Toolroom fitters and inspectors need a digital depth gauge for holes, slots and steps. They hold it in one hand across the opening, touch bottom and read the depth. Narrow holes defeat many gauges, and a reading taken inside a machine must survive until it can be seen. Users want to zero anywhere, freeze the reading, change between millimetres and inches and switch off.

The gauge works in dry shops, among dust and fine chips, without coolant. It is sold in an existing carrying case. We expect to make 4,000 a year.

We are a small measuring-tool firm with machining, grinding and assembly. Regular suppliers cover plastics, rubber, castings, forgings, stampings, sheet metal, springs, heat treatment, plating, glass scales, electronics and catalogue parts.

| Need | Target or limit |
|---|---|
| Measuring range | 0 to 150 mm |
| Display step; error | 0.01 mm; 0.02 mm at most |
| Smallest round hole entered | 4 mm |
| Widest opening bridged | 60 mm |
| Digit height | 8 mm or more |
| Reading without power | to 1 mm |
| Force to move the reading | 3 to 7 N |
| Locked reading, any depth | holds 30 N along the measuring axis |
| Push against either end of travel | 100 N, no damage |
| Sideways knock on the lock | 50 N, no damage |
| Key force | 3 N at most |
| Surfaces touching the work | 45 HRC or harder |
| Battery | 2,000 h switched on; changed without tools |
| Case pocket | 240 × 90 × 20 mm, with 5 mm free lengthwise for lifting out |
| Mass | 240 g at most |
| Works cost | 45 euros at most |

## Design

**What has to enter the hole**

1. **A thin rod moves; the beam stays.** A beam sliding through the base is simpler, but the whole beam would then have to enter a 4 mm hole, and it could not carry a readable scale. I fix a wide beam in the base and let a reading head push a separate rod along it.

2. **The rod is 3 × 2.2 mm over its working length.** Its diagonal is √(3² + 2.2²) = 3.72 mm, so it enters the 4 mm hole. It is hardened 420 stainless and runs in a groove in the beam's back. It has play in the base, so its free length starts in the slider, 24.5 mm behind the face. With its tip free to skid at full depth, it bows at π² × 200,000 × 2.66 / (4 × 175²) = 43 N, above the 30 N asked. A 3.2 × 1.5 mm rod would bow at 14.5 N, and one of 3.2 × 1.8 mm at 25 N. The rod has to be tested at full depth.

**Fitting 150 mm of travel into the case**

3. **The head overlaps the base.** The length is a 5.6 mm rear stop, 151.4 mm of travel, a 43.2 mm slider and 19.3 mm of base and lugs: 219.5 mm. If the whole 62 mm housing had to stop behind the base, the gauge would be about 236.5 mm long, with only 3.5 mm free in the pocket. So the battery end is stepped up and passes 0.3 mm above the base. The rod travels from 0.9 mm inside the face to 150.5 mm outside, which allows zeroing on a flat plate.

4. **The beam is 16 × 4.7 mm.** The rod's groove is 2.6 mm deep and the scale's channel 1 mm, which leaves a web of 1.1 mm; a 4 mm beam would keep only 0.4 mm. A 6 mm beam would be stiffer, but adds about 219 × 16 × 1.3 × 0.0077 = 35 g to a 227 g gauge and breaks the mass limit. The beam is hardened 420 stainless, ground on its guide surfaces.

5. **The base is 77.5 mm long.** Over a 60 mm opening it lands on 8.75 mm at each side. The cost aim favours an investment casting: the outline and the closed mortise come near size, instead of being cut from solid. The mortise is broached, and the hardened face is ground last, on the pinned beam, square to the guide edge.

**Reading hundredths at this price**

6. **Capacitive sensing on etched laminate.** A glass optical scale could resolve 0.01 mm, but needs an optical head and careful mounting; the cost aim decides against it. The scale's pitch is 5.08 mm, so the chip must resolve 508 steps in each pitch.

7. **The slider sets the sensor gap.** The circuit board rests on the slider's rails, 0.2 mm above the scale; 0.06 mm of slide play can reduce this to 0.14 mm. Steps along the beam's edges take the slider's lips, so the board can stay flat. Strip and cover are bedded in epoxy with the beam face down on a plate, so they finish flush.

8. **Graduations work without power.** The polyester cover has 151 engraved ticks at 1 mm. The head's straight end stands at the first tick when the rod is flush. Fifth and tenth ticks are longer; there are no numerals.

**Sliding, then staying put**

9. **A bronze gib removes side play.** Two screws press its ends with about 6 N each. Drag is 12 N × two faces × 0.2 = 4.8 N.

10. **One screw locks the head.** With 0.1 N·m on its 5.6 mm knob, the M2.5 screw presses with about 0.1 / (0.2 × 0.0025) = 200 N. At an oily friction of 0.12, two faces hold 48 N. A 50 N knock at the knob's outer end, 8.6 mm from the rail, gives 430 N·mm / 0.73 mm³ = 590 MPa at the thread root. That calls for toughened 420 rather than soft stainless.

**A battery that clears the base**

11. **A CR1225 cell, 12.5 × 2.5 mm.** An SR44 is 5.4 mm high and would raise the 17.6 mm gauge to 20.5 mm, 0.5 mm too high for the case. A CR2032 would lengthen head and beam by about 7.5 mm for life that nobody asked for. At a budget of 20 µA, 48 mAh / 0.02 mA = 2,400 h. The lid slides off over a ramped barb.

12. **The display sets the head's length.** Its digits are 10.3 mm high, in a 40.4 × 16.4 mm glass. Four silicone keys, alike except in colour, flank it for unit, hold, power and zero. Each has a 0.5 mm skirt as its spring and a carbon pill that closes after 0.5 mm.

**How the pieces are made**

- Beam: sawn from flat bar, milled from both sides, hardened, ground.
- Slider: milled 420; only its guide is induction hardened, so the threads stay soft.
- Rod: flat wire, drilled, hardened, ground on sides and tip.
- Base: cast 420, drilled, broached, hardened and ground, with stock on the working faces.
- Stops: laser-cut 304, tumbled; the rear one is tapped.
- Gib and battery contacts: laser-cut phosphor bronze, bent; the contacts are nickel plated.
- Lock screw: turned, threaded and knurled in one chucking, then toughened.
- Housing, lid and cell floor: moulded ABS; the housing's walls have draft. The housing needs one slide, for the lid's dovetail.
- Keys: moulded silicone without undercuts.
- Scale and board: etched FR4. Cover and window: laser-cut PET and acrylic.
- Label, felt wipers and display cushion: die cut.
- Bought: display glass, elastomer connector, carbon pills, cell, screws, spring pins and rivets.

**Order of assembly**

1. Stick cover to scale strip; bed both in the beam, face down.
2. Fit the base with retaining compound and two pins; grind its face.
3. Rivet the rod to the slider. Lay in the gib and start its screws.
4. Feed the slide on from the beam's free end, set the drag and fit the lock screw.
5. Solder the contacts to the board.
6. Load the housing with window, keys, display, connector, cushion and board; close it with the cell floor and add the wipers.
7. Screw the head to the slider from behind; fit the label and both stops.
8. Insert the cell, slide on the lid, zero on a plate and check on gauge blocks.

**Check against the brief**

- Range: met, 150.5 mm.
- Step and error: to be tested.
- 4 mm hole: met, 3.72 mm diagonal.
- 60 mm opening: met, 77.5 mm base.
- Digits: met, 10.3 mm.
- Reading without power: met, 1 mm ticks.
- Moving force: to be tested, about 4.8 N from the gib, plus the felts' rub.
- Locked reading: to be tested. At full depth a free-tipped rod bows at 43 N, and the clamp holds about 48 N; both sums are above the 30 N asked.
- 100 N at the ends: to be tested, because the load passes through screws in ABS. The two stop screws see about 46 MPa in shear; their tightening, and bending in their clearance holes, have still to be added.
- Knock on the lock: to be tested. Clamping adds 200 / 3.0 = 67 MPa to the 590 MPa of bending, so it rests on the toughening, which must be specified for a yield strength above the total of 657 MPa.
- Key force: to be tested, about 2 N. The soft cap moves about 0.86 mm before contact, more than the pill's 0.5 mm.
- Hardness: to be tested on samples; 50 to 55 HRC is specified.
- Battery: life to be tested, since current depends on the chip; changing without tools is met.
- Case: met, 219.5 × 77.5 × 17.6 mm, with 20.5 mm free lengthwise.
- Mass: met, about 227 g of the 240 g allowed.
- Works cost: not costed, so the 45 euros are not shown; quotes at 4,000 a year and our own hours must be added up before release. The cast base, etched scale and moulded head serve it.

Two limits remain. The felts sweep dust, but nothing seals out liquid. The lid is not child-proof, and a swallowed coin cell can kill, so the pack carries a coin-cell warning. The lid must also get a second catch that has to be held down while it slides, so that it opens without tools but only by two movements at once. Until then child safety is missed: the catch's spring, its travel and its room at the battery end have to be worked out.

The model that follows still has the simple lid, which must change before release.

design.py (build123d, millimetres) builds the pieces and their assembly, and ends with product, the parts list, where each made piece names the folder of its shop programs. Its other words: bodies: what moves as one, the first standing still; joins: how the copies of a body hold; joints: a tree, each at 0 in the pose drawn; after: joints that move first; holds_by: the pair that keeps a setting, or hand, or load; flexible: thin and springy; stops: copies that meet at the end of a range; order: each copy with the way it comes from, and how far; show: about six seconds of the product at work; stands: false if it is held, hung or bolted down; comes_out: pulls right out; yearly: how many are made in a year; spec: the ratings, loads, sizes and flows of such a product.

FILE: design.py
"""Digital depth gauge: a capacitive head slides on a beam and pushes a rod through the base."""
from functools import cache
from math import atan, degrees, radians, sin

from build123d import *


# Frame: x from the beam's free end, y from its middle, z from its back.
FACE_X = 219.5
BEAM_L, BEAM_W, BEAM_EDGE = FACE_X - 0.5, 16, 0.3
BEAM_T = 4.7
TOP_W, STEP_D = 14.2, 0.7  # a step along each edge takes the slider's lip, so that the board can be flat
CHANNEL_L, CHANNEL_W = FACE_X - 14.5, 12.6
CHANNEL_D, CHANNEL_R = 1, 3
GROOVE_W, GROOVE_D, GROOVE_R = 3.4, 2.6, 0.5  # for the rod
SCALE_L, SCALE_W = CHANNEL_L - CHANNEL_R, 12.4
# Beam and scale are glued face down on a flat plate: they end flush, and 0.2 of epoxy takes up the laminate's scatter.
STRIP_T, SCALE_PITCH = 0.6, 5.08
FINGER_Y, RECEIVER_Y = (-4.6, 1.2), (2.4, 5.6)  # the sensor's two lanes
COVER_T = 0.2  # with its adhesive
TICK_X, TICK_W, TICK_D = 6.5, 0.3, 0.05  # as wide as the laser's engraved line
TICKS = [(TICK_X + i, 1.7 if i % 5 else 2.6 if i % 10 else 4.8) for i in range(151)]
STOP_X, STOP_L, STOP_R = 2.8, 5, 0.8
REAR_STOP_L = 5.6  # meets the slider before the housing can touch
STOP_HOLES, STOP_THREAD, STOP_CLEAR = [(0, -4), (0, 4)], 1.6, 1.8
PLATE_T, END_PLATE_T = 2, 1.2  # the end stop is thinner, so that its screws fill the rear stop's threads

# Base: x from its measuring face.
BASE_L, BASE_H = 77.5, 17.5
TIP_H, TIP_R, ROOT_H, ROOT_W, ROOT_R, NECK_W = 9.7, 5, 14.6, 20.6, 3, 18.2
LUG_L, LUG_W, BASE_EDGE = 1.8, 2.6, 0.4
BASE_TOP, BASE_BACK, LUG_TOP = 6.7, -3, 5.6  # the lugs stop the slider
SEAT_W, SEAT_T, SEAT_R = BEAM_W + 0.04, BEAM_T + 0.04, 0.5  # the mortise for the beam
PIN_HOLES = [(-8.5, -4.5), (-8.5, 4.5)]  # pins fix the base before its face is ground
PIN_D, PIN_L, PIN_WALL, PIN_TAPER, PIN_SLOT = 2, 6, 0.4, 0.45, 0.24  # ISO 8752

# Rod: x from its inner end.
ROD_L, ROD_W = 195, 3
ROD_T, ROD_FOOT, ROD_PLAY = 2.3, 20, 0.1  # beyond its foot it is ground back, to clear the base
ROD_RIVETS, RIVET_D, RIVET_HEAD = (4, 14), 1.05, 1.8  # a 1 mm rivet swells to fill its hole

# Head: x from its straight end, y from the slider's middle, z from the top of the rails.
HEAD_X, HEAD_Y = 19.5, 0.5
ROD_OUT = HEAD_X - TICK_X
ROD_X = FACE_X + ROD_OUT - ROD_L
SENSOR_GAP, SLIDE_PLAY, SIDE_ROOM, GIB_ROOM = 0.2, 0.06, 0.2, 1.2
RAIL_H = BEAM_T + SENSOR_GAP
SLIDER_L, SLIDER_W, FLOOR_T = 43.2, 27, 2
GUIDE_Y, GIB_Y = -BEAM_W / 2 - HEAD_Y, BEAM_W / 2 - HEAD_Y
GUIDE_W, GUIDE_H, MOUTH_W = BEAM_W + GIB_ROOM, BEAM_T - STEP_D + SLIDE_PLAY, TOP_W + 2 * SIDE_ROOM
SLIDER_T, GIB_Z = RAIL_H + FLOOR_T, GUIDE_H / 2 - RAIL_H
SCREW_Y = 10.7
CASE_SCREWS = [(x, y) for x in (4.5, 39.5) for y in (-SCREW_Y, SCREW_Y)]
BOARD_SCREWS = [(22.3, y) for y in (-SCREW_Y, SCREW_Y)]
SCREW_CLEAR, RELIEF_D, RELIEF_H, COUNTERBORE_H = 1.6, 3, 1.4, 1.9
SLIDER_RIVETS = [(ROD_X - HEAD_X + x, -HEAD_Y) for x in ROD_RIVETS]
LABEL_L, LABEL_W, LABEL_T = 42, 26, 0.1

# Bent strips: lengths of the straights, and the angles between them.
GIB_T, GIB_W, GIB_RUNS, GIB_BENDS = 0.8, 3.2, (6, 20, 6), (1.5, 1.5)
GIB_X, GIB_ARM, GIB_HOLE = 22, 4, 1.3
M2, M2_CORE, M2_PITCH = 2, 1.6, 0.4
GIB_SCREW_L, DOG_D, DOG_L = 3, 1, 0.75  # ISO 4028 M2 x 3: its short dog, at its longest, ends inside the gib
GIB_SCREWS = [GIB_X + side * (GIB_RUNS[1] / 2 + GIB_ARM) for side in (-1, 1)]
CONTACT_X, CONTACT_W, SOLDER_L, MINUS_Y = 39.5, 2, 1.8, -3  # both step up from the board to the cell floor
MINUS_T, MINUS_RUNS, MINUS_BENDS = 0.3, (SOLDER_L, 0.6, 3.2, 9), (90, -90, 9.6)
PLUS_T, PLUS_RUNS, PLUS_BENDS = 0.2, (SOLDER_L, 1.1, 3, 2.6, 1.2), (90, -90, 57, 68)

LOCK_X, LOCK_L, KNOB_D, KNOB_L, KNOB_EDGE = 31, 8.3, 5.6, 5.5, 0.4
LOCK_D, LOCK_PITCH, FLUTES, FLUTE_D = 2.5, 0.45, 24, 0.2

# Housing outline: corners as (x, y, radius), and the points that its arcs pass through.
CORNERS = [(0, 15.6, 3), (57.6, 14.5, 2.2), (62.3, -13.2, 2.2), (46.6, -19.6, 5), (39.8, -14, 10), (0, -16.6, 3)]
BOWS = [(38, 14.1), (61.2, -0.5), (55, -17), None, (21, -14.1), None]
CROWN_R, CASE_EDGE, DRAFT = 100, 1.2, 1
CASE_H = 9.2
WALL, CEILING, BOSS_D, PILOT_D, PILOT_H = 1.2, 6.4, 3.2, 1.1, 4.7
# Beyond the slider the head is stepped up, so that its cell bay passes over the base.
STEP_X, STEP_RAMP, STEP_Z = 44.5, 3.5, BASE_TOP - RAIL_H + 0.3
BAY_X, BAY_T, BAY_PLAY, BAY_SCREW_Y, BAY_BOSS_H, BAY_PILOT_H = 42.8, 1, 0.2, 10.4, 2.2, 3.5
VIEW_X, VIEW_L, VIEW_W, VIEW_R = 23.2, 38.2, 12.6, 1.5
WINDOW_L, WINDOW_W = 41.8, 17.2
WINDOW_Z, WINDOW_T, WINDOW_PLAY, KEY_PLAY = 7.7, 1, 0.2, 0.15
FIT = 0.1  # play a side at moulded seats
KEYS = {"Unit": (14.3, 10.9), "Hold": (30.3, 10.9), "Power": (14.3, -10.9), "Zero": (30.3, -10.9)}
KEY_L, KEY_W, KEY_TOP, KEY_EDGE = 6.1, 2.8, 9.6, 0.6
STEM_L, SKIRT_H, SKIRT_FLARE, FOOT_L, FOOT_T, VENT_W, VENT_H = 7.4, 2, 0.6, 10.4, 0.8, 0.8, 0.3
SKIRT_LEAN = degrees(atan(SKIRT_FLARE / SKIRT_H))
WEB_T = 0.5  # the thinnest silicone that moulds; it folds under about 2 N
KEY_TRAVEL, PILL_L, PILL_W, PILL_T = 0.5, 4, 1.5, 0.5
LID_X, LID_W, LID_R, LID_Z = 46.6, 16.3, 2, 7.4
RIB_XS, RIB_W, RIB_H, RIB_ARC = (48.8, 52.2), 1.8, 0.5, 38
ARROW_X, ARROW_R, ARROW_LINE, ARROW_H = 55.6, 3.2, 0.8, 0.4
TONGUE_W, TONGUE_H, TONGUE_LAND = 0.6, 0.7, 0.4
BARB_X, BARB_Y, BARB_L, BARB_W, BARB_H = 59.6, -3, 1.2, 3, 0.45  # ramped both ways, so that a thumb opens it
LID_T, LID_RIM, LID_PAD = 1, 1.4, 4

BOARD_X, BOARD_L, BOARD_W, BOARD_T = 2.4, 40.3, 25.8, 1
LCD_L, LCD_W, LCD_T, FRAME_T, FRAME_H = 40.4, 16.4, 2.8, 1, 3
DIGIT_X, DIGIT_STEP, DIGIT_W, DIGIT_H, SEGMENT_W = -5.5, 5.7, 3.5, 9.4, 0.9
ZEBRA_L, ZEBRA_W, ZEBRA_H = 39.5, 1.8, 4.5  # unsqueezed
CUSHION_X, CUSHION_L, CUSHION_W, CUSHION_H = 18.5, 14, 3, 3  # unsqueezed
ZEBRA_Y = (LCD_W - ZEBRA_W) / 2
WIPER_L, WIPER_W, WIPER_T = 1.5, SCALE_W, 1.5  # unsqueezed
WIPERS = [(x, -HEAD_Y) for x in (BOARD_X - WIPER_L / 2, BAY_X + WIPER_L / 2)]
CELL_X, CELL_D, CELL_H, CAP_D, CAP_H = 52.9, 12.5, 2.5, 10, 0.2  # IEC 60086 CR1225
SCOOP_AT, SCOOP_ANGLE, SCOOP_R, SCOOP_H = 4.9, 45, 3, 2.5  # for a fingernail
NOTCH_X, NOTCH_L, NOTCH_TOP = 45.3, 4, 8.1  # room for both contacts, and for the stub of the lid's gate
REST_Y, REST_L, REST_GAP = 2, 6, 0.3  # a rib under the cell stops it when it is pressed in
POST_X = 54.7  # a post under the minus leaf's tip keeps the cell from tipping and flattening it
BAY_SCREWS = [(CELL_X, y) for y in (-BAY_SCREW_Y, BAY_SCREW_Y)]
LCD_Z, CELL_Z = CEILING - LCD_T, LID_Z - CELL_H

UP = (Align.CENTER, Align.CENTER, Align.MIN)
DOWN = (Align.CENTER, Align.CENTER, Align.MAX)
ALONG = (Align.MIN, Align.CENTER, Align.MIN)


def facing_down(z):
    return Plane((0, 0, z), (1, 0, 0), (0, 0, -1))


def make_beam():
    with BuildPart() as beam:
        Box(BEAM_L, BEAM_W, BEAM_T - STEP_D, align=ALONG)
        lead_in = beam.edges().sort_by_distance((0, 0, 0))[0]
        chamfer([lead_in, *beam.edges().filter_by(Axis.X)], BEAM_EDGE)
        with Locations((0, 0, BEAM_T)):
            Box(BEAM_L, TOP_W, STEP_D, align=(*ALONG[:2], Align.MAX))
        with BuildSketch(Plane.YZ):
            RectangleRounded(GROOVE_W, 2 * GROOVE_D, GROOVE_R)
        extrude(amount=BEAM_L, mode=Mode.SUBTRACT)
        with BuildSketch(Plane.XY.offset(BEAM_T)) as channel:
            Rectangle(CHANNEL_L, CHANNEL_W, align=ALONG[:2])
            fillet(channel.vertices().group_by(Axis.X)[-1], CHANNEL_R)
        extrude(amount=-CHANNEL_D, mode=Mode.SUBTRACT)
        with Locations((STOP_X, 0)), Locations(*STOP_HOLES):
            Hole(STOP_CLEAR / 2)
        with Locations((FACE_X, 0)), Locations(*PIN_HOLES):
            Hole(PIN_D / 2)
    return beam.part


def base_body(stock=0):
    """The base's outer form, with stock on the measuring face, front and back."""
    side = [(stock, BASE_L / 2), (-TIP_H, BASE_L / 2), (-ROOT_H, ROOT_W / 2), (-BASE_H, NECK_W / 2)]
    with BuildPart() as body:
        with BuildSketch(Plane.XY.offset(BASE_BACK - stock)) as wings:
            Polygon(*side, *[(x, -y) for x, y in reversed(side)], align=None)
            for height, radius in ((TIP_H, TIP_R), (ROOT_H, ROOT_R)):
                fillet([v for v in wings.vertices() if abs(v.X + height) < 0.01], radius)
        extrude(amount=BASE_TOP - BASE_BACK + 2 * stock)
        chamfer(body.edges().group_by(Axis.Z)[-1].sort_by(Axis.X)[1:-1], BASE_EDGE + stock)
        with Locations((-BASE_H - LUG_L, 0, BASE_BACK - stock)), GridLocations(0, NECK_W - LUG_W, 1, 2):
            Box(LUG_L, LUG_W, LUG_TOP - BASE_BACK + stock, align=ALONG)
    return body.part


def make_base():
    with BuildPart() as base:
        add(base_body())
        with BuildSketch(Plane.YZ), Locations((0, BEAM_T / 2)):  # its back wall closes the rod's groove
            RectangleRounded(SEAT_W, SEAT_T, SEAT_R)
        extrude(amount=-BASE_H - LUG_L, mode=Mode.SUBTRACT)
        with Locations(*PIN_HOLES):
            Cylinder(PIN_D / 2, -BASE_BACK, align=DOWN, mode=Mode.SUBTRACT)
    return base.part


def stop_plate(length, hole, thickness):
    with BuildPart() as plate:
        with BuildSketch():
            RectangleRounded(length, BEAM_W, STOP_R)
        extrude(amount=thickness)
        with Locations(*STOP_HOLES):
            Hole(hole / 2)
    return plate.part


def make_end_stop():
    return stop_plate(STOP_L, STOP_CLEAR, END_PLATE_T)


def make_rear_stop():
    return stop_plate(REAR_STOP_L, STOP_THREAD, PLATE_T)


def block(length, width, height, align=UP):
    with BuildPart() as part:
        Box(length, width, height, align=align)
    return part.part


def scale_layer(thickness):
    with BuildPart() as layer:
        Box(SCALE_L, SCALE_W, thickness, align=ALONG)
        with Locations((STOP_X, 0)), Locations(*STOP_HOLES):
            Hole(STOP_CLEAR / 2)
    return layer.part


def make_scale_strip():
    return scale_layer(STRIP_T)


def make_scale_cover():
    with BuildPart() as cover:
        add(scale_layer(COVER_T))
        with BuildSketch(Plane.XY.offset(COVER_T)):
            for length in {long for _, long in TICKS}:
                with Locations(*[(x, (SCALE_W - long) / 2) for x, long in TICKS if long == length]):
                    Rectangle(TICK_W, length)
        extrude(amount=-TICK_D, mode=Mode.SUBTRACT)
    return cover.part


def make_rod():
    with BuildPart() as rod:
        Box(ROD_L, ROD_W, ROD_T, align=ALONG)
        with Locations((ROD_FOOT, 0)):
            Box(ROD_L, ROD_W, ROD_PLAY, align=ALONG, mode=Mode.SUBTRACT)
        with Locations(*[(x, 0, ROD_T) for x in ROD_RIVETS]):
            CounterSinkHole(RIVET_D / 2, RIVET_HEAD / 2, counter_sink_angle=90)
    return rod.part


def make_slider():
    with BuildPart() as slider:
        with Locations((0, 0, -SLIDER_T)):
            Box(SLIDER_L, SLIDER_W, SLIDER_T, align=ALONG)
        with Locations((0, GUIDE_Y, -RAIL_H)):  # a T-slot for beam and gib, whose lips keep the board off the scale
            Box(SLIDER_L, GUIDE_W, GUIDE_H, align=Align.MIN, mode=Mode.SUBTRACT)
        with Locations((0, -HEAD_Y, -RAIL_H)):
            Box(SLIDER_L, MOUTH_W, RAIL_H, align=ALONG, mode=Mode.SUBTRACT)
        with Locations(*BOARD_SCREWS):
            Hole(RELIEF_D / 2, RELIEF_H)
        with Locations(*[Location((x, y, -SLIDER_T), (180, 0, 0)) for x, y in CASE_SCREWS]):
            CounterBoreHole(SCREW_CLEAR / 2, RELIEF_D / 2, COUNTERBORE_H)
        with Locations(*[Location((x, y, -SLIDER_T), (180, 0, 0)) for x, y in SLIDER_RIVETS]):
            CounterSinkHole(RIVET_D / 2, RIVET_HEAD / 2, counter_sink_angle=90)
        with BuildSketch(Plane.XZ):
            with Locations(*[(x, GIB_Z) for x in GIB_SCREWS]):
                Circle(M2 / 2)
            with Locations((LOCK_X, GIB_Z)):
                Circle(LOCK_D / 2)
        extrude(amount=-SLIDER_W, mode=Mode.SUBTRACT)
    return slider.part


def bent_strip(runs, bends, thickness, width):
    """A strip that starts along x on z = 0 and bends up or down, with an inside radius of two thicknesses."""
    with BuildPart() as strip:
        with BuildLine(Plane.XZ):
            run = Line((0, thickness / 2), (runs[0], thickness / 2))
            for length, angle in zip(runs[1:], bends):
                arc = JernArc(run @ 1, run % 1, 2.5 * thickness, angle)
                run = Line(arc @ 1, arc @ 1 + (arc % 1) * length)
        with BuildSketch(Plane.YZ):
            Rectangle(width, thickness, align=UP[1:])
        sweep()
    return strip.part


def make_gib():
    """Its screws bend each end back with 6 N, which gives the head about 5 N of drag."""
    with BuildPart() as gib:
        add(bent_strip((GIB_RUNS[1] / 2, GIB_RUNS[2]), GIB_BENDS, GIB_T, GIB_W))
        with Locations((GIB_RUNS[1] / 2 + GIB_ARM, 0)):
            Hole(GIB_HOLE / 2)
        mirror(about=Plane.YZ)
    return gib.part


def make_minus_contact():
    """The cell's cap bends it down by 1.2, with 1.1 N, so that it lifts the cell when the lid is off."""
    return bent_strip(MINUS_RUNS, MINUS_BENDS, MINUS_T, CONTACT_W)


def make_plus_contact():
    """Drawn free, leaning 0.55 into the can, which bends it back with 1.1 N."""
    return bent_strip(PLUS_RUNS, PLUS_BENDS, PLUS_T, CONTACT_W)


def make_lock_screw():
    with BuildPart() as screw:
        with Locations((0, 0, LOCK_L)):
            Cylinder(KNOB_D / 2, KNOB_L, align=UP)
        chamfer(screw.edges().filter_by(GeomType.CIRCLE), KNOB_EDGE)
        with BuildSketch(Plane.XY.offset(LOCK_L)), PolarLocations(KNOB_D / 2, FLUTES):
            RegularPolygon(FLUTE_D, 4)
        extrude(amount=KNOB_L, mode=Mode.SUBTRACT)
        Cylinder(LOCK_D / 2, LOCK_L, align=UP)
        chamfer(screw.edges().sort_by(Axis.Z)[0], 0.3)
    return screw.part


@cache
def case_outline():
    with BuildSketch() as outline:
        with BuildLine():
            for start, bow, end in zip(CORNERS, BOWS, CORNERS[1:] + CORNERS[:1]):
                ThreePointArc(end[:2], bow, start[:2]) if bow else Line(end[:2], start[:2])
        make_face()
        for x, y, radius in CORNERS:
            fillet(outline.vertices().sort_by_distance((x, y, 0))[0], radius)
    return outline.sketch


def crown(rise=0):
    """All that lies under the head's arched face."""
    with BuildPart() as drum:
        with BuildSketch(Plane.YZ), Locations((0, CASE_H - CROWN_R)):
            Circle(CROWN_R + rise)
        extrude(amount=CROWN_R, both=True)
    return drum.part


@cache
def case_body():
    """Housing and lid as one solid form."""
    with BuildPart() as body:
        extrude(case_outline(), CASE_H + 1, dir=(0, 0, 1), taper=DRAFT)
        add(crown(), mode=Mode.INTERSECT)
        fillet(body.faces().sort_by(Axis.Z)[-1].edges(), CASE_EDGE)
    return body.part


def board_outline(length=BOARD_L, play=0):
    with BuildSketch() as outline, Locations((BOARD_X - play, 0)):
        Rectangle(length + 2 * play, BOARD_W + 2 * play, align=ALONG[:2])
    return outline.sketch


def bay_outline(start, play=0):
    """The inside of the housing's end and thumb rest."""
    with BuildSketch() as outline:
        offset(case_outline(), -WALL - play)
        with Locations((start, 0)):
            Rectangle(SLIDER_L, 2 * SLIDER_W, align=ALONG[:2], mode=Mode.INTERSECT)
    return outline.sketch


@cache
def case_room():
    """The board's room and the cell bay, before bosses and ribs. The slider closes the one, the cell floor the other."""
    with BuildPart() as room:
        for outline in (board_outline(CELL_X - BOARD_X, FIT), bay_outline(BAY_X - 2 * BAY_PLAY)):
            extrude(outline, CEILING, dir=(0, 0, 1), taper=DRAFT)
    return room.part


def case_step():
    """The room that the base takes under the head at full depth."""
    with BuildPart() as step:
        with BuildSketch(Plane.XZ), Locations((STEP_X, 0)):
            Polygon((0, 0), (SLIDER_L, 0), (SLIDER_L, STEP_Z), (STEP_RAMP, STEP_Z), align=None)
        extrude(amount=BASE_L / 2, both=True)
    return step.part


def case_pockets():
    """The first wiper's seat, and notches for the contacts in the cell's collar and the glass's frame."""
    with BuildPart() as pockets:
        with Locations(WIPERS[0]):
            Box(WIPER_L, WIPER_W, BOARD_T, align=UP)
        with BuildSketch(Plane.XY.offset(STEP_Z)), Locations((NOTCH_X, MINUS_Y / 2)):
            Rectangle(NOTCH_L, CONTACT_W + 1 - MINUS_Y, align=ALONG[:2])
        extrude(amount=NOTCH_TOP - STEP_Z, taper=DRAFT)
        with Locations((BAY_X, 0)):
            Box(NOTCH_X - BAY_X, CONTACT_W + 1, STEP_Z + BAY_T + 1, align=ALONG)
    return pockets.part


def cell_well():
    """The cell's well, with a scoop for a fingernail and a catch for the lid's barb."""
    with BuildPart() as well:
        with BuildSketch(Plane.XY.offset(CEILING - FRAME_H)), Locations((CELL_X, 0)):
            Circle(CELL_D / 2 + FIT)
        extrude(amount=LID_Z - CEILING + FRAME_H, taper=-DRAFT)
        with BuildSketch(Plane.XY.offset(LID_Z)), Locations((CELL_X, 0)), PolarLocations(SCOOP_AT, 1, SCOOP_ANGLE):
            Circle(SCOOP_R)
        extrude(amount=-SCOOP_H, taper=DRAFT)
        with Locations((CELL_X, BARB_Y, LID_Z - LID_T)):
            Box(BARB_X + BARB_L / 2 - CELL_X, BARB_W + 1, LID_T, align=ALONG)
    return well.part


def lid_seat(play):
    """The lid's plan and its dovetail tongues, running out past the housing's end."""
    edge, tip = LID_W / 2 + play, LID_W / 2 + TONGUE_W + play
    side = [(tip, LID_Z), (tip, LID_Z + TONGUE_LAND + play), (edge, LID_Z + TONGUE_H + play)]
    with BuildPart() as seat:
        with BuildSketch(Plane.XY.offset(LID_Z)), Locations((LID_X - play, 0)):
            RectangleRounded(SLIDER_L, 2 * edge, LID_R + play, align=ALONG[:2])
        extrude(amount=CASE_H)
        with BuildSketch(Plane.YZ.offset(LID_X + LID_R)):
            Polygon(*side, *[(-y, z) for y, z in reversed(side)], align=None)
        extrude(amount=SLIDER_L)
    return seat.part

def make_housing():
    with BuildPart() as inner:
        for screws, foot, tie in ((CASE_SCREWS + BOARD_SCREWS, BOARD_T, BOSS_D), (BAY_SCREWS, STEP_Z + BAY_BOSS_H, FRAME_T)):
            with BuildSketch(facing_down(CEILING)):  # bosses, joined to the wall
                for x, y in screws:
                    with Locations(Location((x, y), 90 if y > 0 else -90)):
                        Circle(BOSS_D / 2)
                        Rectangle(SCREW_Y, tie, align=ALONG[:2])
            extrude(amount=CEILING - foot, taper=DRAFT)
        with BuildSketch(facing_down(CEILING)):  # frame round the glass
            Rectangle(VIEW_X + LCD_L / 2 + FIT + FRAME_T, LCD_W + 2 * (FIT + FRAME_T), align=ALONG[:2])
        extrude(amount=FRAME_H, taper=DRAFT)
        with BuildSketch(facing_down(CEILING)), Locations((VIEW_X, 0)):
            Rectangle(LCD_L + 2 * FIT, LCD_W + 2 * FIT)
        extrude(amount=FRAME_H, taper=-DRAFT, mode=Mode.SUBTRACT)
        with BuildSketch(facing_down(CEILING)), Locations((CELL_X, 0)):  # collar round the cell
            Circle(CELL_D / 2 + FIT + FRAME_T)
            Rectangle(CELL_D, CELL_D + 2 * (FIT + FRAME_T), align=ALONG[:2])
        extrude(amount=FRAME_H, taper=DRAFT)
        add(case_room(), mode=Mode.INTERSECT)
    with BuildPart() as housing:
        add(case_body())
        add(case_room(), mode=Mode.SUBTRACT)
        add(inner.part)
        add([case_step(), case_pockets(), cell_well(), lid_seat(FIT)], mode=Mode.SUBTRACT)
        with BuildSketch(Plane.XY.offset(WINDOW_Z)), Locations((VIEW_X, 0)):
            RectangleRounded(WINDOW_L + 2 * WINDOW_PLAY, WINDOW_W + 2 * WINDOW_PLAY, VIEW_R + WINDOW_PLAY)
        extrude(amount=CASE_H - WINDOW_Z, taper=-10, mode=Mode.SUBTRACT)
        with BuildSketch(Plane.XY.offset(CEILING)):
            with Locations((VIEW_X, 0)):
                RectangleRounded(VIEW_L, VIEW_W, VIEW_R)
            with Locations(*KEYS.values()):
                Ellipse(KEY_L / 2 + KEY_PLAY, KEY_W / 2 + KEY_PLAY)
        extrude(amount=CASE_H, mode=Mode.SUBTRACT)
        with Locations((0, 0, BOARD_T)), Locations(*CASE_SCREWS, *BOARD_SCREWS):
            Cone(PILOT_D / 2 + 0.03, PILOT_D / 2 - 0.03, PILOT_H, align=UP, mode=Mode.SUBTRACT)
        with Locations((0, 0, STEP_Z + BAY_BOSS_H)), Locations(*BAY_SCREWS):
            Cone(PILOT_D / 2 + 0.03, PILOT_D / 2 - 0.03, BAY_PILOT_H, align=UP, mode=Mode.SUBTRACT)
    return housing.part


def make_cell_floor():
    """Closes the cell bay and carries the contacts; a bar at its inner edge meets the board and takes the second wiper."""
    with BuildPart() as floor:
        with BuildSketch(Plane.XY.offset(STEP_Z)):
            add(bay_outline(BAY_X, BAY_PLAY))
        extrude(amount=BAY_T)
        with BuildSketch(Plane.XY.offset(BOARD_T)):
            add(bay_outline(BAY_X, BAY_PLAY))
            Rectangle(STEP_X, 2 * SLIDER_W, align=ALONG[:2], mode=Mode.INTERSECT)
        extrude(amount=STEP_Z - BOARD_T)
        with Locations((CELL_X, REST_Y, STEP_Z)):
            Box(REST_L, BAY_T, CELL_Z - REST_GAP - STEP_Z, align=UP)
        with Locations((POST_X, MINUS_Y, STEP_Z)):
            Box(BAY_T, CONTACT_W, CELL_Z - REST_GAP - MINUS_T - STEP_Z, align=UP)
        with Locations((0, 0, STEP_Z)), Locations(*BAY_SCREWS):
            Cylinder(RELIEF_D / 2 + BAY_T, BAY_BOSS_H, align=UP)
            Cylinder(RELIEF_D / 2, BAY_BOSS_H - BAY_T, align=UP, mode=Mode.SUBTRACT)
            Cylinder(SCREW_CLEAR / 2, BAY_BOSS_H, align=UP, mode=Mode.SUBTRACT)
    return floor.part


def lid_hollow():
    """Thins the lid so that it springs over its catch; a pad stays to hold the cell down."""
    with BuildPart() as hollow:
        with BuildSketch(Plane.XY.offset(LID_Z)):
            offset(case_outline(), -LID_RIM)
            with Locations((LID_X + LID_RIM, 0)):
                RectangleRounded(SLIDER_L, LID_W - 2 * LID_RIM, LID_T, align=ALONG[:2], mode=Mode.INTERSECT)
            with Locations((CELL_X, 0)):
                Circle(LID_PAD / 2, mode=Mode.SUBTRACT)
        extrude(amount=CASE_H)
        add(crown(-LID_T), mode=Mode.INTERSECT)
    return hollow.part


def make_lid():
    with BuildPart() as arrow:
        with BuildSketch(Plane.XY.offset(LID_Z)), Locations((ARROW_X, 0)):
            RegularPolygon(ARROW_R, 3)
            RegularPolygon(ARROW_R - 2 * ARROW_LINE, 3, mode=Mode.SUBTRACT)
        extrude(amount=CASE_H)
        add(crown(ARROW_H), mode=Mode.INTERSECT)
    with BuildPart() as lid:
        add([case_body(), arrow.part])
        with Locations(*[(x, 0, CASE_H + RIB_H - RIB_ARC) for x in RIB_XS]):  # grip ribs fade into the crown
            Torus(RIB_ARC - RIB_W / 2, RIB_W / 2, rotation=(0, 90, 0))
        add(lid_seat(0), mode=Mode.INTERSECT)
        add(lid_hollow(), mode=Mode.SUBTRACT)
        with BuildSketch(Plane.XZ.offset(-BARB_Y)), Locations((BARB_X, LID_Z)):
            Polygon((-BARB_L / 2, 0), (0, -BARB_H), (BARB_L / 2, 0), align=None)
            Rectangle(BARB_L, LID_T, align=UP[1:])
        extrude(amount=BARB_W / 2, both=True)
    return lid.part


def key_hollow():
    """The room under the key's skirt, and the vent through its foot."""
    with BuildPart() as hollow:
        with BuildSketch(Plane.XY.offset(BOARD_T + FOOT_T)) as hem:
            SlotOverall(STEM_L + 2 * (SKIRT_FLARE - WEB_T), KEY_W + 2 * (SKIRT_FLARE - WEB_T))
        extrude(amount=-FOOT_T)
        extrude(hem.sketch, SKIRT_H, taper=SKIRT_LEAN)
        with Locations((0, 0, BOARD_T)):
            Box(FOOT_L, VENT_W, VENT_H, align=UP)
    return hollow.part


def make_key():
    """An oval cap on a stem that stops under the roof; a thin skirt carries it on its foot, and returns it."""
    neck = BOARD_T + FOOT_T + SKIRT_H
    with BuildPart() as key:
        with BuildSketch(Plane.XY.offset(CEILING)):
            Ellipse(KEY_L / 2, KEY_W / 2)
        extrude(amount=KEY_TOP - CEILING)
        fillet(key.edges().sort_by(Axis.Z)[-1], KEY_EDGE)
        with BuildSketch(Plane.XY.offset(neck)) as stem:
            SlotOverall(STEM_L, KEY_W)
        extrude(amount=CEILING - neck)
        extrude(stem.sketch, -SKIRT_H, taper=-SKIRT_LEAN)
        with BuildSketch(Plane.XY.offset(BOARD_T)):
            RectangleRounded(FOOT_L, KEY_W + 2 * SKIRT_FLARE, WEB_T)
        extrude(amount=FOOT_T)
        add(key_hollow(), mode=Mode.SUBTRACT)
        with BuildSketch(Plane.XY.offset(neck)):  # plunger
            SlotOverall(PILL_L, PILL_W)
        extrude(amount=BOARD_T + KEY_TRAVEL + PILL_T - neck)
    return key.part


def make_pill():
    with BuildPart() as pill:
        with BuildSketch(Plane.XY.offset(BOARD_T + KEY_TRAVEL)):
            SlotOverall(PILL_L, PILL_W)
        extrude(amount=PILL_T)
    return pill.part


def pane(length, width, thickness):
    with BuildPart() as part:
        with BuildSketch():
            RectangleRounded(length, width, VIEW_R)
        extrude(amount=thickness)
    return part.part


def make_window():
    return pane(WINDOW_L, WINDOW_W, WINDOW_T)


def make_label():
    return pane(LABEL_L, LABEL_W, LABEL_T)


def make_cushion():
    return block(CUSHION_L, CUSHION_W, CUSHION_H)


def make_wiper():
    return block(WIPER_L, WIPER_W, WIPER_T)


def make_board():
    with BuildPart() as board:
        extrude(board_outline(), BOARD_T)
        with Locations(*CASE_SCREWS, *BOARD_SCREWS):
            Hole(SCREW_CLEAR / 2)
    return board.part


def make_lcd():
    with BuildPart() as lcd:
        Box(LCD_L, LCD_W, LCD_T, align=UP)
        with Locations((0, ZEBRA_Y)):  # contact ledge
            Box(LCD_L, ZEBRA_W, LCD_T / 2, align=UP, mode=Mode.SUBTRACT)
    return lcd.part


def make_lcd_digits():
    x, y = DIGIT_W / 2, DIGIT_H / 4
    segments = dict(a=(0, 2 * y), b=(x, y), c=(x, -y), d=(0, -2 * y), e=(-x, -y), f=(-x, y), g=(0, 0))
    with BuildPart() as digits:
        with BuildSketch(Plane.XY.offset(LCD_T)):
            for i, dark in enumerate(("abcdef", "abc", "abcdefg", "acdefg")):
                for u, v in map(segments.get, dark):
                    with Locations((DIGIT_X + i * DIGIT_STEP + u + v / 20, v)):
                        SlotOverall((2 * y if u else 2 * x) - 0.5, SEGMENT_W, rotation=87 if u else 0)
            with Locations((DIGIT_X + DIGIT_STEP / 2 - 0.3, -2 * y)):
                Circle(SEGMENT_W / 2)
        extrude(amount=0.05)
    return digits.part


def make_zebra():
    return block(ZEBRA_L, ZEBRA_W, ZEBRA_H)


def make_cell():
    """The can, which is the plus pole."""
    with BuildPart() as can:
        with Locations((0, 0, CAP_H)):
            Cylinder(CELL_D / 2, CELL_H - CAP_H, align=UP)
        fillet(can.edges().filter_by(GeomType.CIRCLE), CAP_H)
        add(make_cell_cap(), mode=Mode.SUBTRACT)
    return can.part


def make_cell_cap():
    # The minus pole; a seal insulates it from the can
    with BuildPart() as cap:
        Cylinder(CAP_D / 2, CELL_H / 2, align=UP)
    return cap.part


def make_pan_screw(d, length, head, high):
    with BuildPart() as screw:
        Cylinder(head / 2, high, align=UP)
        fillet(screw.edges().sort_by(Axis.Z)[-1], high / 2)
        Cylinder(d / 2, length, align=DOWN)
        with Locations((0, 0, high)):
            for turn in (0, 90):
                Box(0.6 * head, d / 4, high, rotation=(0, 0, turn), mode=Mode.SUBTRACT)
    return screw.part


def make_gib_screw():
    with BuildPart() as screw:
        Cylinder(M2 / 2, GIB_SCREW_L - DOG_L, align=UP)
        Cylinder(DOG_D / 2, DOG_L, align=DOWN)
        with BuildSketch(screw.faces().sort_by(Axis.Z)[-1]):
            RegularPolygon(0.45, 6, major_radius=False)
        extrude(amount=-0.8, mode=Mode.SUBTRACT)
    return screw.part


def make_base_pin():
    with BuildPart() as pin:
        Cylinder(PIN_D / 2, PIN_L, align=UP)
        chamfer(pin.edges().filter_by(GeomType.CIRCLE), PIN_TAPER, PIN_WALL / 2)
        Hole(PIN_D / 2 - PIN_WALL)
        with Locations((PIN_D / 2, 0)):  # the slot lies in the line of the load
            Box(PIN_D, PIN_SLOT, PIN_L, align=UP, mode=Mode.SUBTRACT)
    return pin.part


def make_rivet():
    grip, sink = FLOOR_T + ROD_T, (RIVET_HEAD - RIVET_D) / 2
    with BuildPart() as rivet:
        Cylinder(RIVET_D / 2, grip / 2, align=UP)
        Cone(RIVET_HEAD / 2, RIVET_D / 2, sink, align=UP)
        mirror(about=Plane.XY.offset(grip / 2))
    return rivet.part


LIFT = -BASE_BACK
FRAME, BASE, HEAD = Pos(0, 0, LIFT), Pos(FACE_X, 0, LIFT), Pos(HEAD_X, HEAD_Y, LIFT + RAIL_H)
FLIP, EDGEWISE = Rot(180, 0, 0), Rot(-90, 0, 0)
GIB_LIFT = GIB_ARM * sin(radians(GIB_BENDS[0]))
LOCK = HEAD * Pos(LOCK_X, GIB_Y + GIB_T, GIB_Z) * EDGEWISE

if __name__ == "__main__":
    key, pill, rivet, wiper = make_key(), make_pill(), make_rivet(), make_wiper()
    base_pin, gib_screw = make_base_pin(), make_gib_screw()
    stop_screw = make_pan_screw(STOP_THREAD, 8, 3.2, 1.3)
    case_screw, board_screw = (make_pan_screw(1.4, length, 2.7, 1.15) for length in (10, 4))
    assembly = Compound(children=[
        FRAME * make_beam(),  # Beam-1
        FRAME * Pos(0, 0, BEAM_T - COVER_T - STRIP_T) * make_scale_strip(),  # Scale strip-1
        FRAME * Pos(0, 0, BEAM_T - COVER_T) * make_scale_cover(),  # Scale cover-1
        FRAME * Pos(STOP_X, 0, BEAM_T) * make_end_stop(),  # End stop-1
        FRAME * Pos(STOP_X, 0, -PLATE_T) * make_rear_stop(),  # Rear stop-1
        *[FRAME * Pos(STOP_X, y, BEAM_T + END_PLATE_T) * stop_screw for _, y in STOP_HOLES],  # Stop screw
        BASE * make_base(),  # Base-1
        *[BASE * Pos(x, y, BASE_BACK) * base_pin for x, y in PIN_HOLES],  # Base pin
        HEAD * make_slider(),  # Slider-1
        FRAME * Pos(ROD_X, 0) * make_rod(),  # Depth rod-1
        *[HEAD * Pos(x, y, -SLIDER_T) * rivet for x, y in SLIDER_RIVETS],  # Rivet
        HEAD * Pos(GIB_X, GIB_Y, GIB_Z) * EDGEWISE * make_gib(),  # Gib spring-1
        *[HEAD * Pos(x, GIB_Y + GIB_T + GIB_LIFT, GIB_Z) * EDGEWISE * gib_screw for x in GIB_SCREWS],  # Gib screw
        LOCK * make_lock_screw(),  # Lock screw-1
        HEAD * make_housing(),  # Housing-1
        HEAD * make_lid(),  # Battery lid-1
        HEAD * Pos(VIEW_X, 0, WINDOW_Z) * make_window(),  # Window-1
        HEAD * Pos(KEYS["Unit"]) * key,  # Unit key-1
        HEAD * Pos(KEYS["Hold"]) * key,  # Hold key-1
        HEAD * Pos(KEYS["Power"]) * key,  # Power key-1
        HEAD * Pos(KEYS["Zero"]) * key,  # Zero key-1
        *[HEAD * Pos(at) * pill for at in KEYS.values()],  # Carbon pill
        HEAD * Pos(VIEW_X, 0, LCD_Z) * make_lcd(),  # LCD-1
        HEAD * Pos(VIEW_X, 0, LCD_Z) * make_lcd_digits(),  # LCD digits-1
        HEAD * Pos(BAY_X - FIT - ZEBRA_L / 2, ZEBRA_Y, BOARD_T) * make_zebra(),  # Elastomer connector-1
        HEAD * Pos(CUSHION_X, (CUSHION_W - LCD_W) / 2, BOARD_T) * make_cushion(),  # LCD cushion-1
        *[HEAD * Pos(x, y, BOARD_T - WIPER_T) * wiper for x, y in WIPERS],  # Wiper
        HEAD * make_board(),  # Circuit board-1
        HEAD * Pos(CONTACT_X, MINUS_Y, BOARD_T) * make_minus_contact(),  # Minus contact-1
        HEAD * Pos(CONTACT_X, 0, BOARD_T) * make_plus_contact(),  # Plus contact-1
        HEAD * make_cell_floor(),  # Cell floor-1
        HEAD * Pos(CELL_X + FIT, 0, CELL_Z) * make_cell(),  # Cell-1
        HEAD * Pos(CELL_X + FIT, 0, CELL_Z) * make_cell_cap(),  # Cell cap-1
        *[HEAD * Pos(at) * FLIP * board_screw for at in BOARD_SCREWS],  # Board screw
        *[HEAD * Pos(x, y, STEP_Z + BAY_BOSS_H - BAY_T) * FLIP * board_screw for x, y in BAY_SCREWS],  # Floor screw
        *[HEAD * Pos(x, y, COUNTERBORE_H - SLIDER_T) * FLIP * case_screw for x, y in CASE_SCREWS],  # Housing screw
        HEAD * Pos(SLIDER_L / 2, 0, -SLIDER_T - LABEL_T) * make_label(),  # Rear label-1
    ])


def copies(name, count):
    return [f"{name}-{i + 1}" for i in range(count)]


BACK = STOP_X + REAR_STOP_L / 2 - HEAD_X  # the rod's tip is 0.9 inside the face
OUT = FACE_X - BASE_H - LUG_L - SLIDER_L - HEAD_X  # the rod is 150.5 out, and the housing 0.3 behind the face
KEY_SETS = {name: [f"{name} key-1", f"Carbon pill-{i + 1}"] for i, name in enumerate(KEYS)}
KEY_COLOURS = {"Unit": "#3f957a", "Hold": "#1590ee", "Power": "#d2300f", "Zero": "#e4ee6a"}
ABOVE, BELOW = {"from": [0, 0, 1], "travel": 20}, {"from": [0, 0, -1], "travel": 20}
FROM_EDGE = {"from": [0, 1, 0], "travel": 15}

product = {
    "name": "Digital depth gauge",
    "yearly": 4000,
    "stands": False,
    "pieces": {
        "Beam": {"folder": "beam", "material": "stainless steel 420", "finish": "stainless steel"},
        "Scale strip": {"folder": "scale_strip", "material": "FR4"},
        "Scale cover": {"folder": "scale_cover", "material": "PET", "finish": "white plastic"},
        "End stop": {"folder": "end_stop", "material": "stainless steel 304", "finish": "stainless steel"},
        "Rear stop": {"folder": "rear_stop", "material": "stainless steel 304", "finish": "stainless steel"},
        "Base": {"folder": "base", "material": "stainless steel 420", "finish": "stainless steel"},
        "Slider": {"folder": "slider", "material": "stainless steel 420", "finish": "stainless steel", "threads": [
            {"male": False, "d": d, "pitch": pitch, "from": [x, SLIDER_W / 2, GIB_Z], "to": [x, GIB_Y + GIB_ROOM, GIB_Z]}
            for x, d, pitch in [(LOCK_X, LOCK_D, LOCK_PITCH), *[(x, M2, M2_PITCH) for x in GIB_SCREWS]]]},
        "Depth rod": {"folder": "rod", "material": "stainless steel 420", "finish": "stainless steel"},
        # Gib and contacts are of spring temper
        "Gib spring": {"folder": "gib", "material": "phosphor bronze", "flexible": True},
        "Lock screw": {"folder": "lock_screw", "material": "stainless steel 420", "finish": "stainless steel", "threads": [
            {"male": True, "d": LOCK_D, "pitch": LOCK_PITCH, "from": [0, 0, 0], "to": [0, 0, LOCK_L - 1]}]},
        "Housing": {"folder": "housing", "material": "ABS", "finish": "#5e5a62 plastic"},
        "Battery lid": {"folder": "lid", "material": "ABS", "finish": "#5e5a62 plastic"},
        "Cell floor": {"folder": "cell_floor", "material": "ABS", "finish": "#5e5a62 plastic"},
        "Window": {"folder": "window", "material": "acrylic", "finish": "clear"},
        **{f"{name} key": {"folder": "key", "material": "silicone", "finish": f"{colour} plastic"}
           for name, colour in KEY_COLOURS.items()},
        "LCD cushion": {"folder": "cushion", "material": "rubber EPDM", "finish": "black rubber"},
        "Wiper": {"folder": "wiper", "material": "felt", "finish": "black felt"},
        "Circuit board": {"folder": "board", "material": "FR4"},
        "Minus contact": {"folder": "minus_contact", "material": "phosphor bronze", "finish": "nickel", "flexible": True},
        "Plus contact": {"folder": "plus_contact", "material": "phosphor bronze", "finish": "nickel", "flexible": True},
        "Rear label": {"folder": "label", "material": "PET", "finish": "light grey plastic"},
        "LCD": {"bought": "segment LCD glass 5 digits, 16 contacts, 40.4 x 16.4", "material": "glass",
                "finish": "#8e9370 plastic", "grams": 3},
        "LCD digits": {"bought": "segment LCD glass 5 digits, 16 contacts, 40.4 x 16.4", "material": "polariser film",
                       "finish": "#38383a plastic", "grams": 0.01},
        "Elastomer connector": {"bought": "zebra connector 39.5 x 1.8 x 4.5", "material": "silicone",
                                "finish": "pink rubber", "grams": 0.4},
        # The pills are carbon-filled silicone
        "Carbon pill": {"bought": "conductive carbon pill, oval 4 x 1.5 x 0.5", "material": "carbon", "finish": "black",
                        "grams": 0.01},
        "Cell": {"bought": "coin cell CR1225 3 V", "material": "steel", "finish": "nickel", "grams": 0.7},
        "Cell cap": {"bought": "coin cell CR1225 3 V", "material": "steel", "finish": "nickel", "grams": 0.2},
        "Stop screw": {"bought": "ISO7045 M1.6x8", "material": "stainless steel", "finish": "stainless steel"},
        "Housing screw": {"bought": "TAPPING 1.4x10"},
        "Board screw": {"bought": "TAPPING 1.4x4"},
        "Floor screw": {"bought": "TAPPING 1.4x4"},
        "Gib screw": {"bought": "set screw with short dog point ISO 4028 M2 x 3", "material": "stainless steel", "grams": 0.05,
                      "threads": [{"male": True, "d": M2, "pitch": M2_PITCH, "from": [0, 0, GIB_SCREW_L - DOG_L], "to": [0, 0, 0]}]},
        "Base pin": {"bought": "slotted spring pin ISO 8752 2 x 6", "material": "stainless spring steel 301",
                     "finish": "stainless steel", "grams": 0.09},
        "Rivet": {"bought": "countersunk solid rivet 1 x 6, as set", "material": "stainless steel 304", "grams": 0.03},
    },

    "bodies": {
        "frame": ["Beam-1"],
        "head": ["Slider-1", "Depth rod-1", "Gib spring-1", "Housing-1", "Battery lid-1", "Window-1", "LCD-1",
                 "LCD digits-1", "Elastomer connector-1", "LCD cushion-1", *copies("Wiper", 2), "Circuit board-1",
                 "Minus contact-1", "Plus contact-1", "Cell-1", "Cell cap-1", "Rear label-1", *copies("Rivet", 2),
                 "Cell floor-1", *copies("Floor screw", 2), *copies("Gib screw", 2), *copies("Board screw", 2),
                 *copies("Housing screw", 4)],
        "lock": ["Lock screw-1"],
        **KEY_SETS,
    },
    "joins": [
        ["Scale strip-1", "Beam-1", "glue"],
        ["Scale cover-1", "Scale strip-1", "glue"],
        ["Window-1", "Housing-1", "glue"],
        ["Rear label-1", "Slider-1", "glue"],
        ["LCD cushion-1", "LCD-1", "glue"],
        ["Minus contact-1", "Circuit board-1", "solder"],
        ["Plus contact-1", "Circuit board-1", "solder"],
        ["Wiper-1", "Housing-1", "glue"],
        ["Wiper-2", "Cell floor-1", "glue"],
        *[[pin, piece, "press"] for pin in copies("Base pin", 2) for piece in ("Beam-1", "Base-1")],
        ["Base-1", "Beam-1", "glue"],  # retaining compound fills the mortise's play
        *[[screw, "Slider-1", "glue"] for screw in copies("Gib screw", 2)],  # thread locker, once the drag is set
        *[[screw, "Rear stop-1", "glue"] for screw in copies("Stop screw", 2)],  # thread locker
        ["Cell cap-1", "Cell-1", "crimp"],  # as sold; the whole cell lifts out of its well
        ["Battery lid-1", "Housing-1", "snap"],  # slides off toward the base
        *[[rivet, piece, "stake"] for rivet in copies("Rivet", 2) for piece in ("Slider-1", "Depth rod-1")],
        *[[*pair, "overmould"] for pair in KEY_SETS.values()],
    ],
    "joints": [
        # The gib's drag holds the head; the lock screw, tight at 0, clamps it with about 48 N.
        {"name": "depth", "type": "slide", "on": "frame", "moves": "head", "at": HEAD.position, "axis": [1, 0, 0],
         "range": [BACK, OUT], "after": {"lock": 180}, "holds_by": ["Gib spring-1", "Beam-1"]},
        {"name": "lock", "type": "screw", "on": "head", "moves": "lock", "at": LOCK.position, "axis": [0, 1, 0],
         "pitch": LOCK_PITCH, "range": [0, 12 * 360], "comes_out": True},
        # Only a key's middle goes down: its foot stays on the board, and its skirt folds and returns it
        *[{"name": name, "type": "slide", "on": "head", "moves": name, "at": (HEAD * Pos(*at, CEILING)).position,
           "axis": [0, 0, -1], "range": [0, KEY_TRAVEL], "holds_by": [f"{name} key-1", "Circuit board-1"]}
          for name, at in KEYS.items()],
    ],
    "stops": [
        {"joint": "depth", "at": BACK, "between": ["Slider-1", "Rear stop-1"]},
        {"joint": "depth", "at": OUT, "between": ["Slider-1", "Base-1"]},
        {"joint": "lock", "at": 0, "between": ["Lock screw-1", "Gib spring-1"]},
        *[{"joint": name, "at": KEY_TRAVEL, "between": [pair[1], "Circuit board-1"]} for name, pair in KEY_SETS.items()],
    ],
    "order": [
        {"put": ["Beam-1"]},
        {"group": "scale", "steps": [{"put": ["Scale strip-1"]}, {"put": ["Scale cover-1"], **ABOVE}]},
        {"put": ["@scale"], **ABOVE},
        {"put": ["Base-1"], "from": [1, 0, 0], "travel": 25},
        {"put": copies("Base pin", 2), **BELOW},
        {"group": "slide", "steps": [
            {"put": ["Slider-1"]},
            {"put": ["Depth rod-1"], **ABOVE},
            {"put": copies("Rivet", 2), **ABOVE},  # they go in straight, and are then upset
            {"put": ["Gib spring-1"], "path": [[0, -4, 0], [0, 0, 20]]},  # in through the mouth, and under the lip
            {"put": copies("Gib screw", 2), **FROM_EDGE}]},
        {"put": ["@slide"], "from": [-1, 0, 0], "travel": 235},
        {"put": ["Lock screw-1"], **FROM_EDGE},
        {"group": "board", "steps": [
            {"put": ["Circuit board-1"]},
            {"put": ["Minus contact-1", "Plus contact-1"], **ABOVE}]},
        # Each key comes from its mould with the pill already on it
        *[{"group": name, "steps": [{"put": pair[1:]}, {"put": pair[:1], **ABOVE}]} for name, pair in KEY_SETS.items()],
        {"group": "reader", "steps": [
            {"put": ["Housing-1"]},
            {"put": ["Window-1"], **ABOVE},
            *[{"put": [f"@{name}"], **BELOW} for name in KEYS],
            {"put": ["LCD-1", "LCD digits-1"], **BELOW},
            {"put": ["Elastomer connector-1", "LCD cushion-1"], **BELOW},
            {"put": ["@board"], **BELOW},
            {"put": [*copies("Board screw", 2), "Cell floor-1"], **BELOW},
            {"put": [*copies("Floor screw", 2), *copies("Wiper", 2)], **BELOW}]},
        {"put": ["@reader"], **ABOVE},
        {"put": copies("Housing screw", 4), **BELOW},
        {"put": ["Rear label-1", "Rear stop-1"], **BELOW},
        {"put": ["End stop-1"], **ABOVE},
        {"put": copies("Stop screw", 2), **ABOVE},
        {"put": ["Cell-1", "Cell cap-1"], **ABOVE},
        {"put": ["Battery lid-1"], "from": [1, 0, 0], "travel": 20},
    ],
    "show": [
        {"move": {"lock": 180, "Power": KEY_TRAVEL}, "seconds": 0.6},
        {"move": {"Power": 0, "depth": -ROD_OUT}, "seconds": 0.7},
        {"move": {"Zero": KEY_TRAVEL}, "seconds": 0.3},
        {"move": {"Zero": 0}, "seconds": 0.3},
        {"move": {"depth": 150 - ROD_OUT}, "seconds": 2.5},
        {"move": {"lock": 0}, "seconds": 0.7},
        {"move": {"Hold": KEY_TRAVEL}, "seconds": 0.3},
        {"move": {"Hold": 0, "Unit": KEY_TRAVEL}, "seconds": 0.3},
        {"move": {"Unit": 0}, "seconds": 0.3},
    ],
    "spec": {"volts": 3, "grams": 227, "size": [232, 78, None],
             "loads": [{"on": "Depth rod-1", "newtons": 30, "way": [-1, 0, 0]},
                       {"on": "Lock screw-1", "newtons": 50, "way": [1, 0, 0]}, {"joint": "depth", "newtons": 100}]},
}
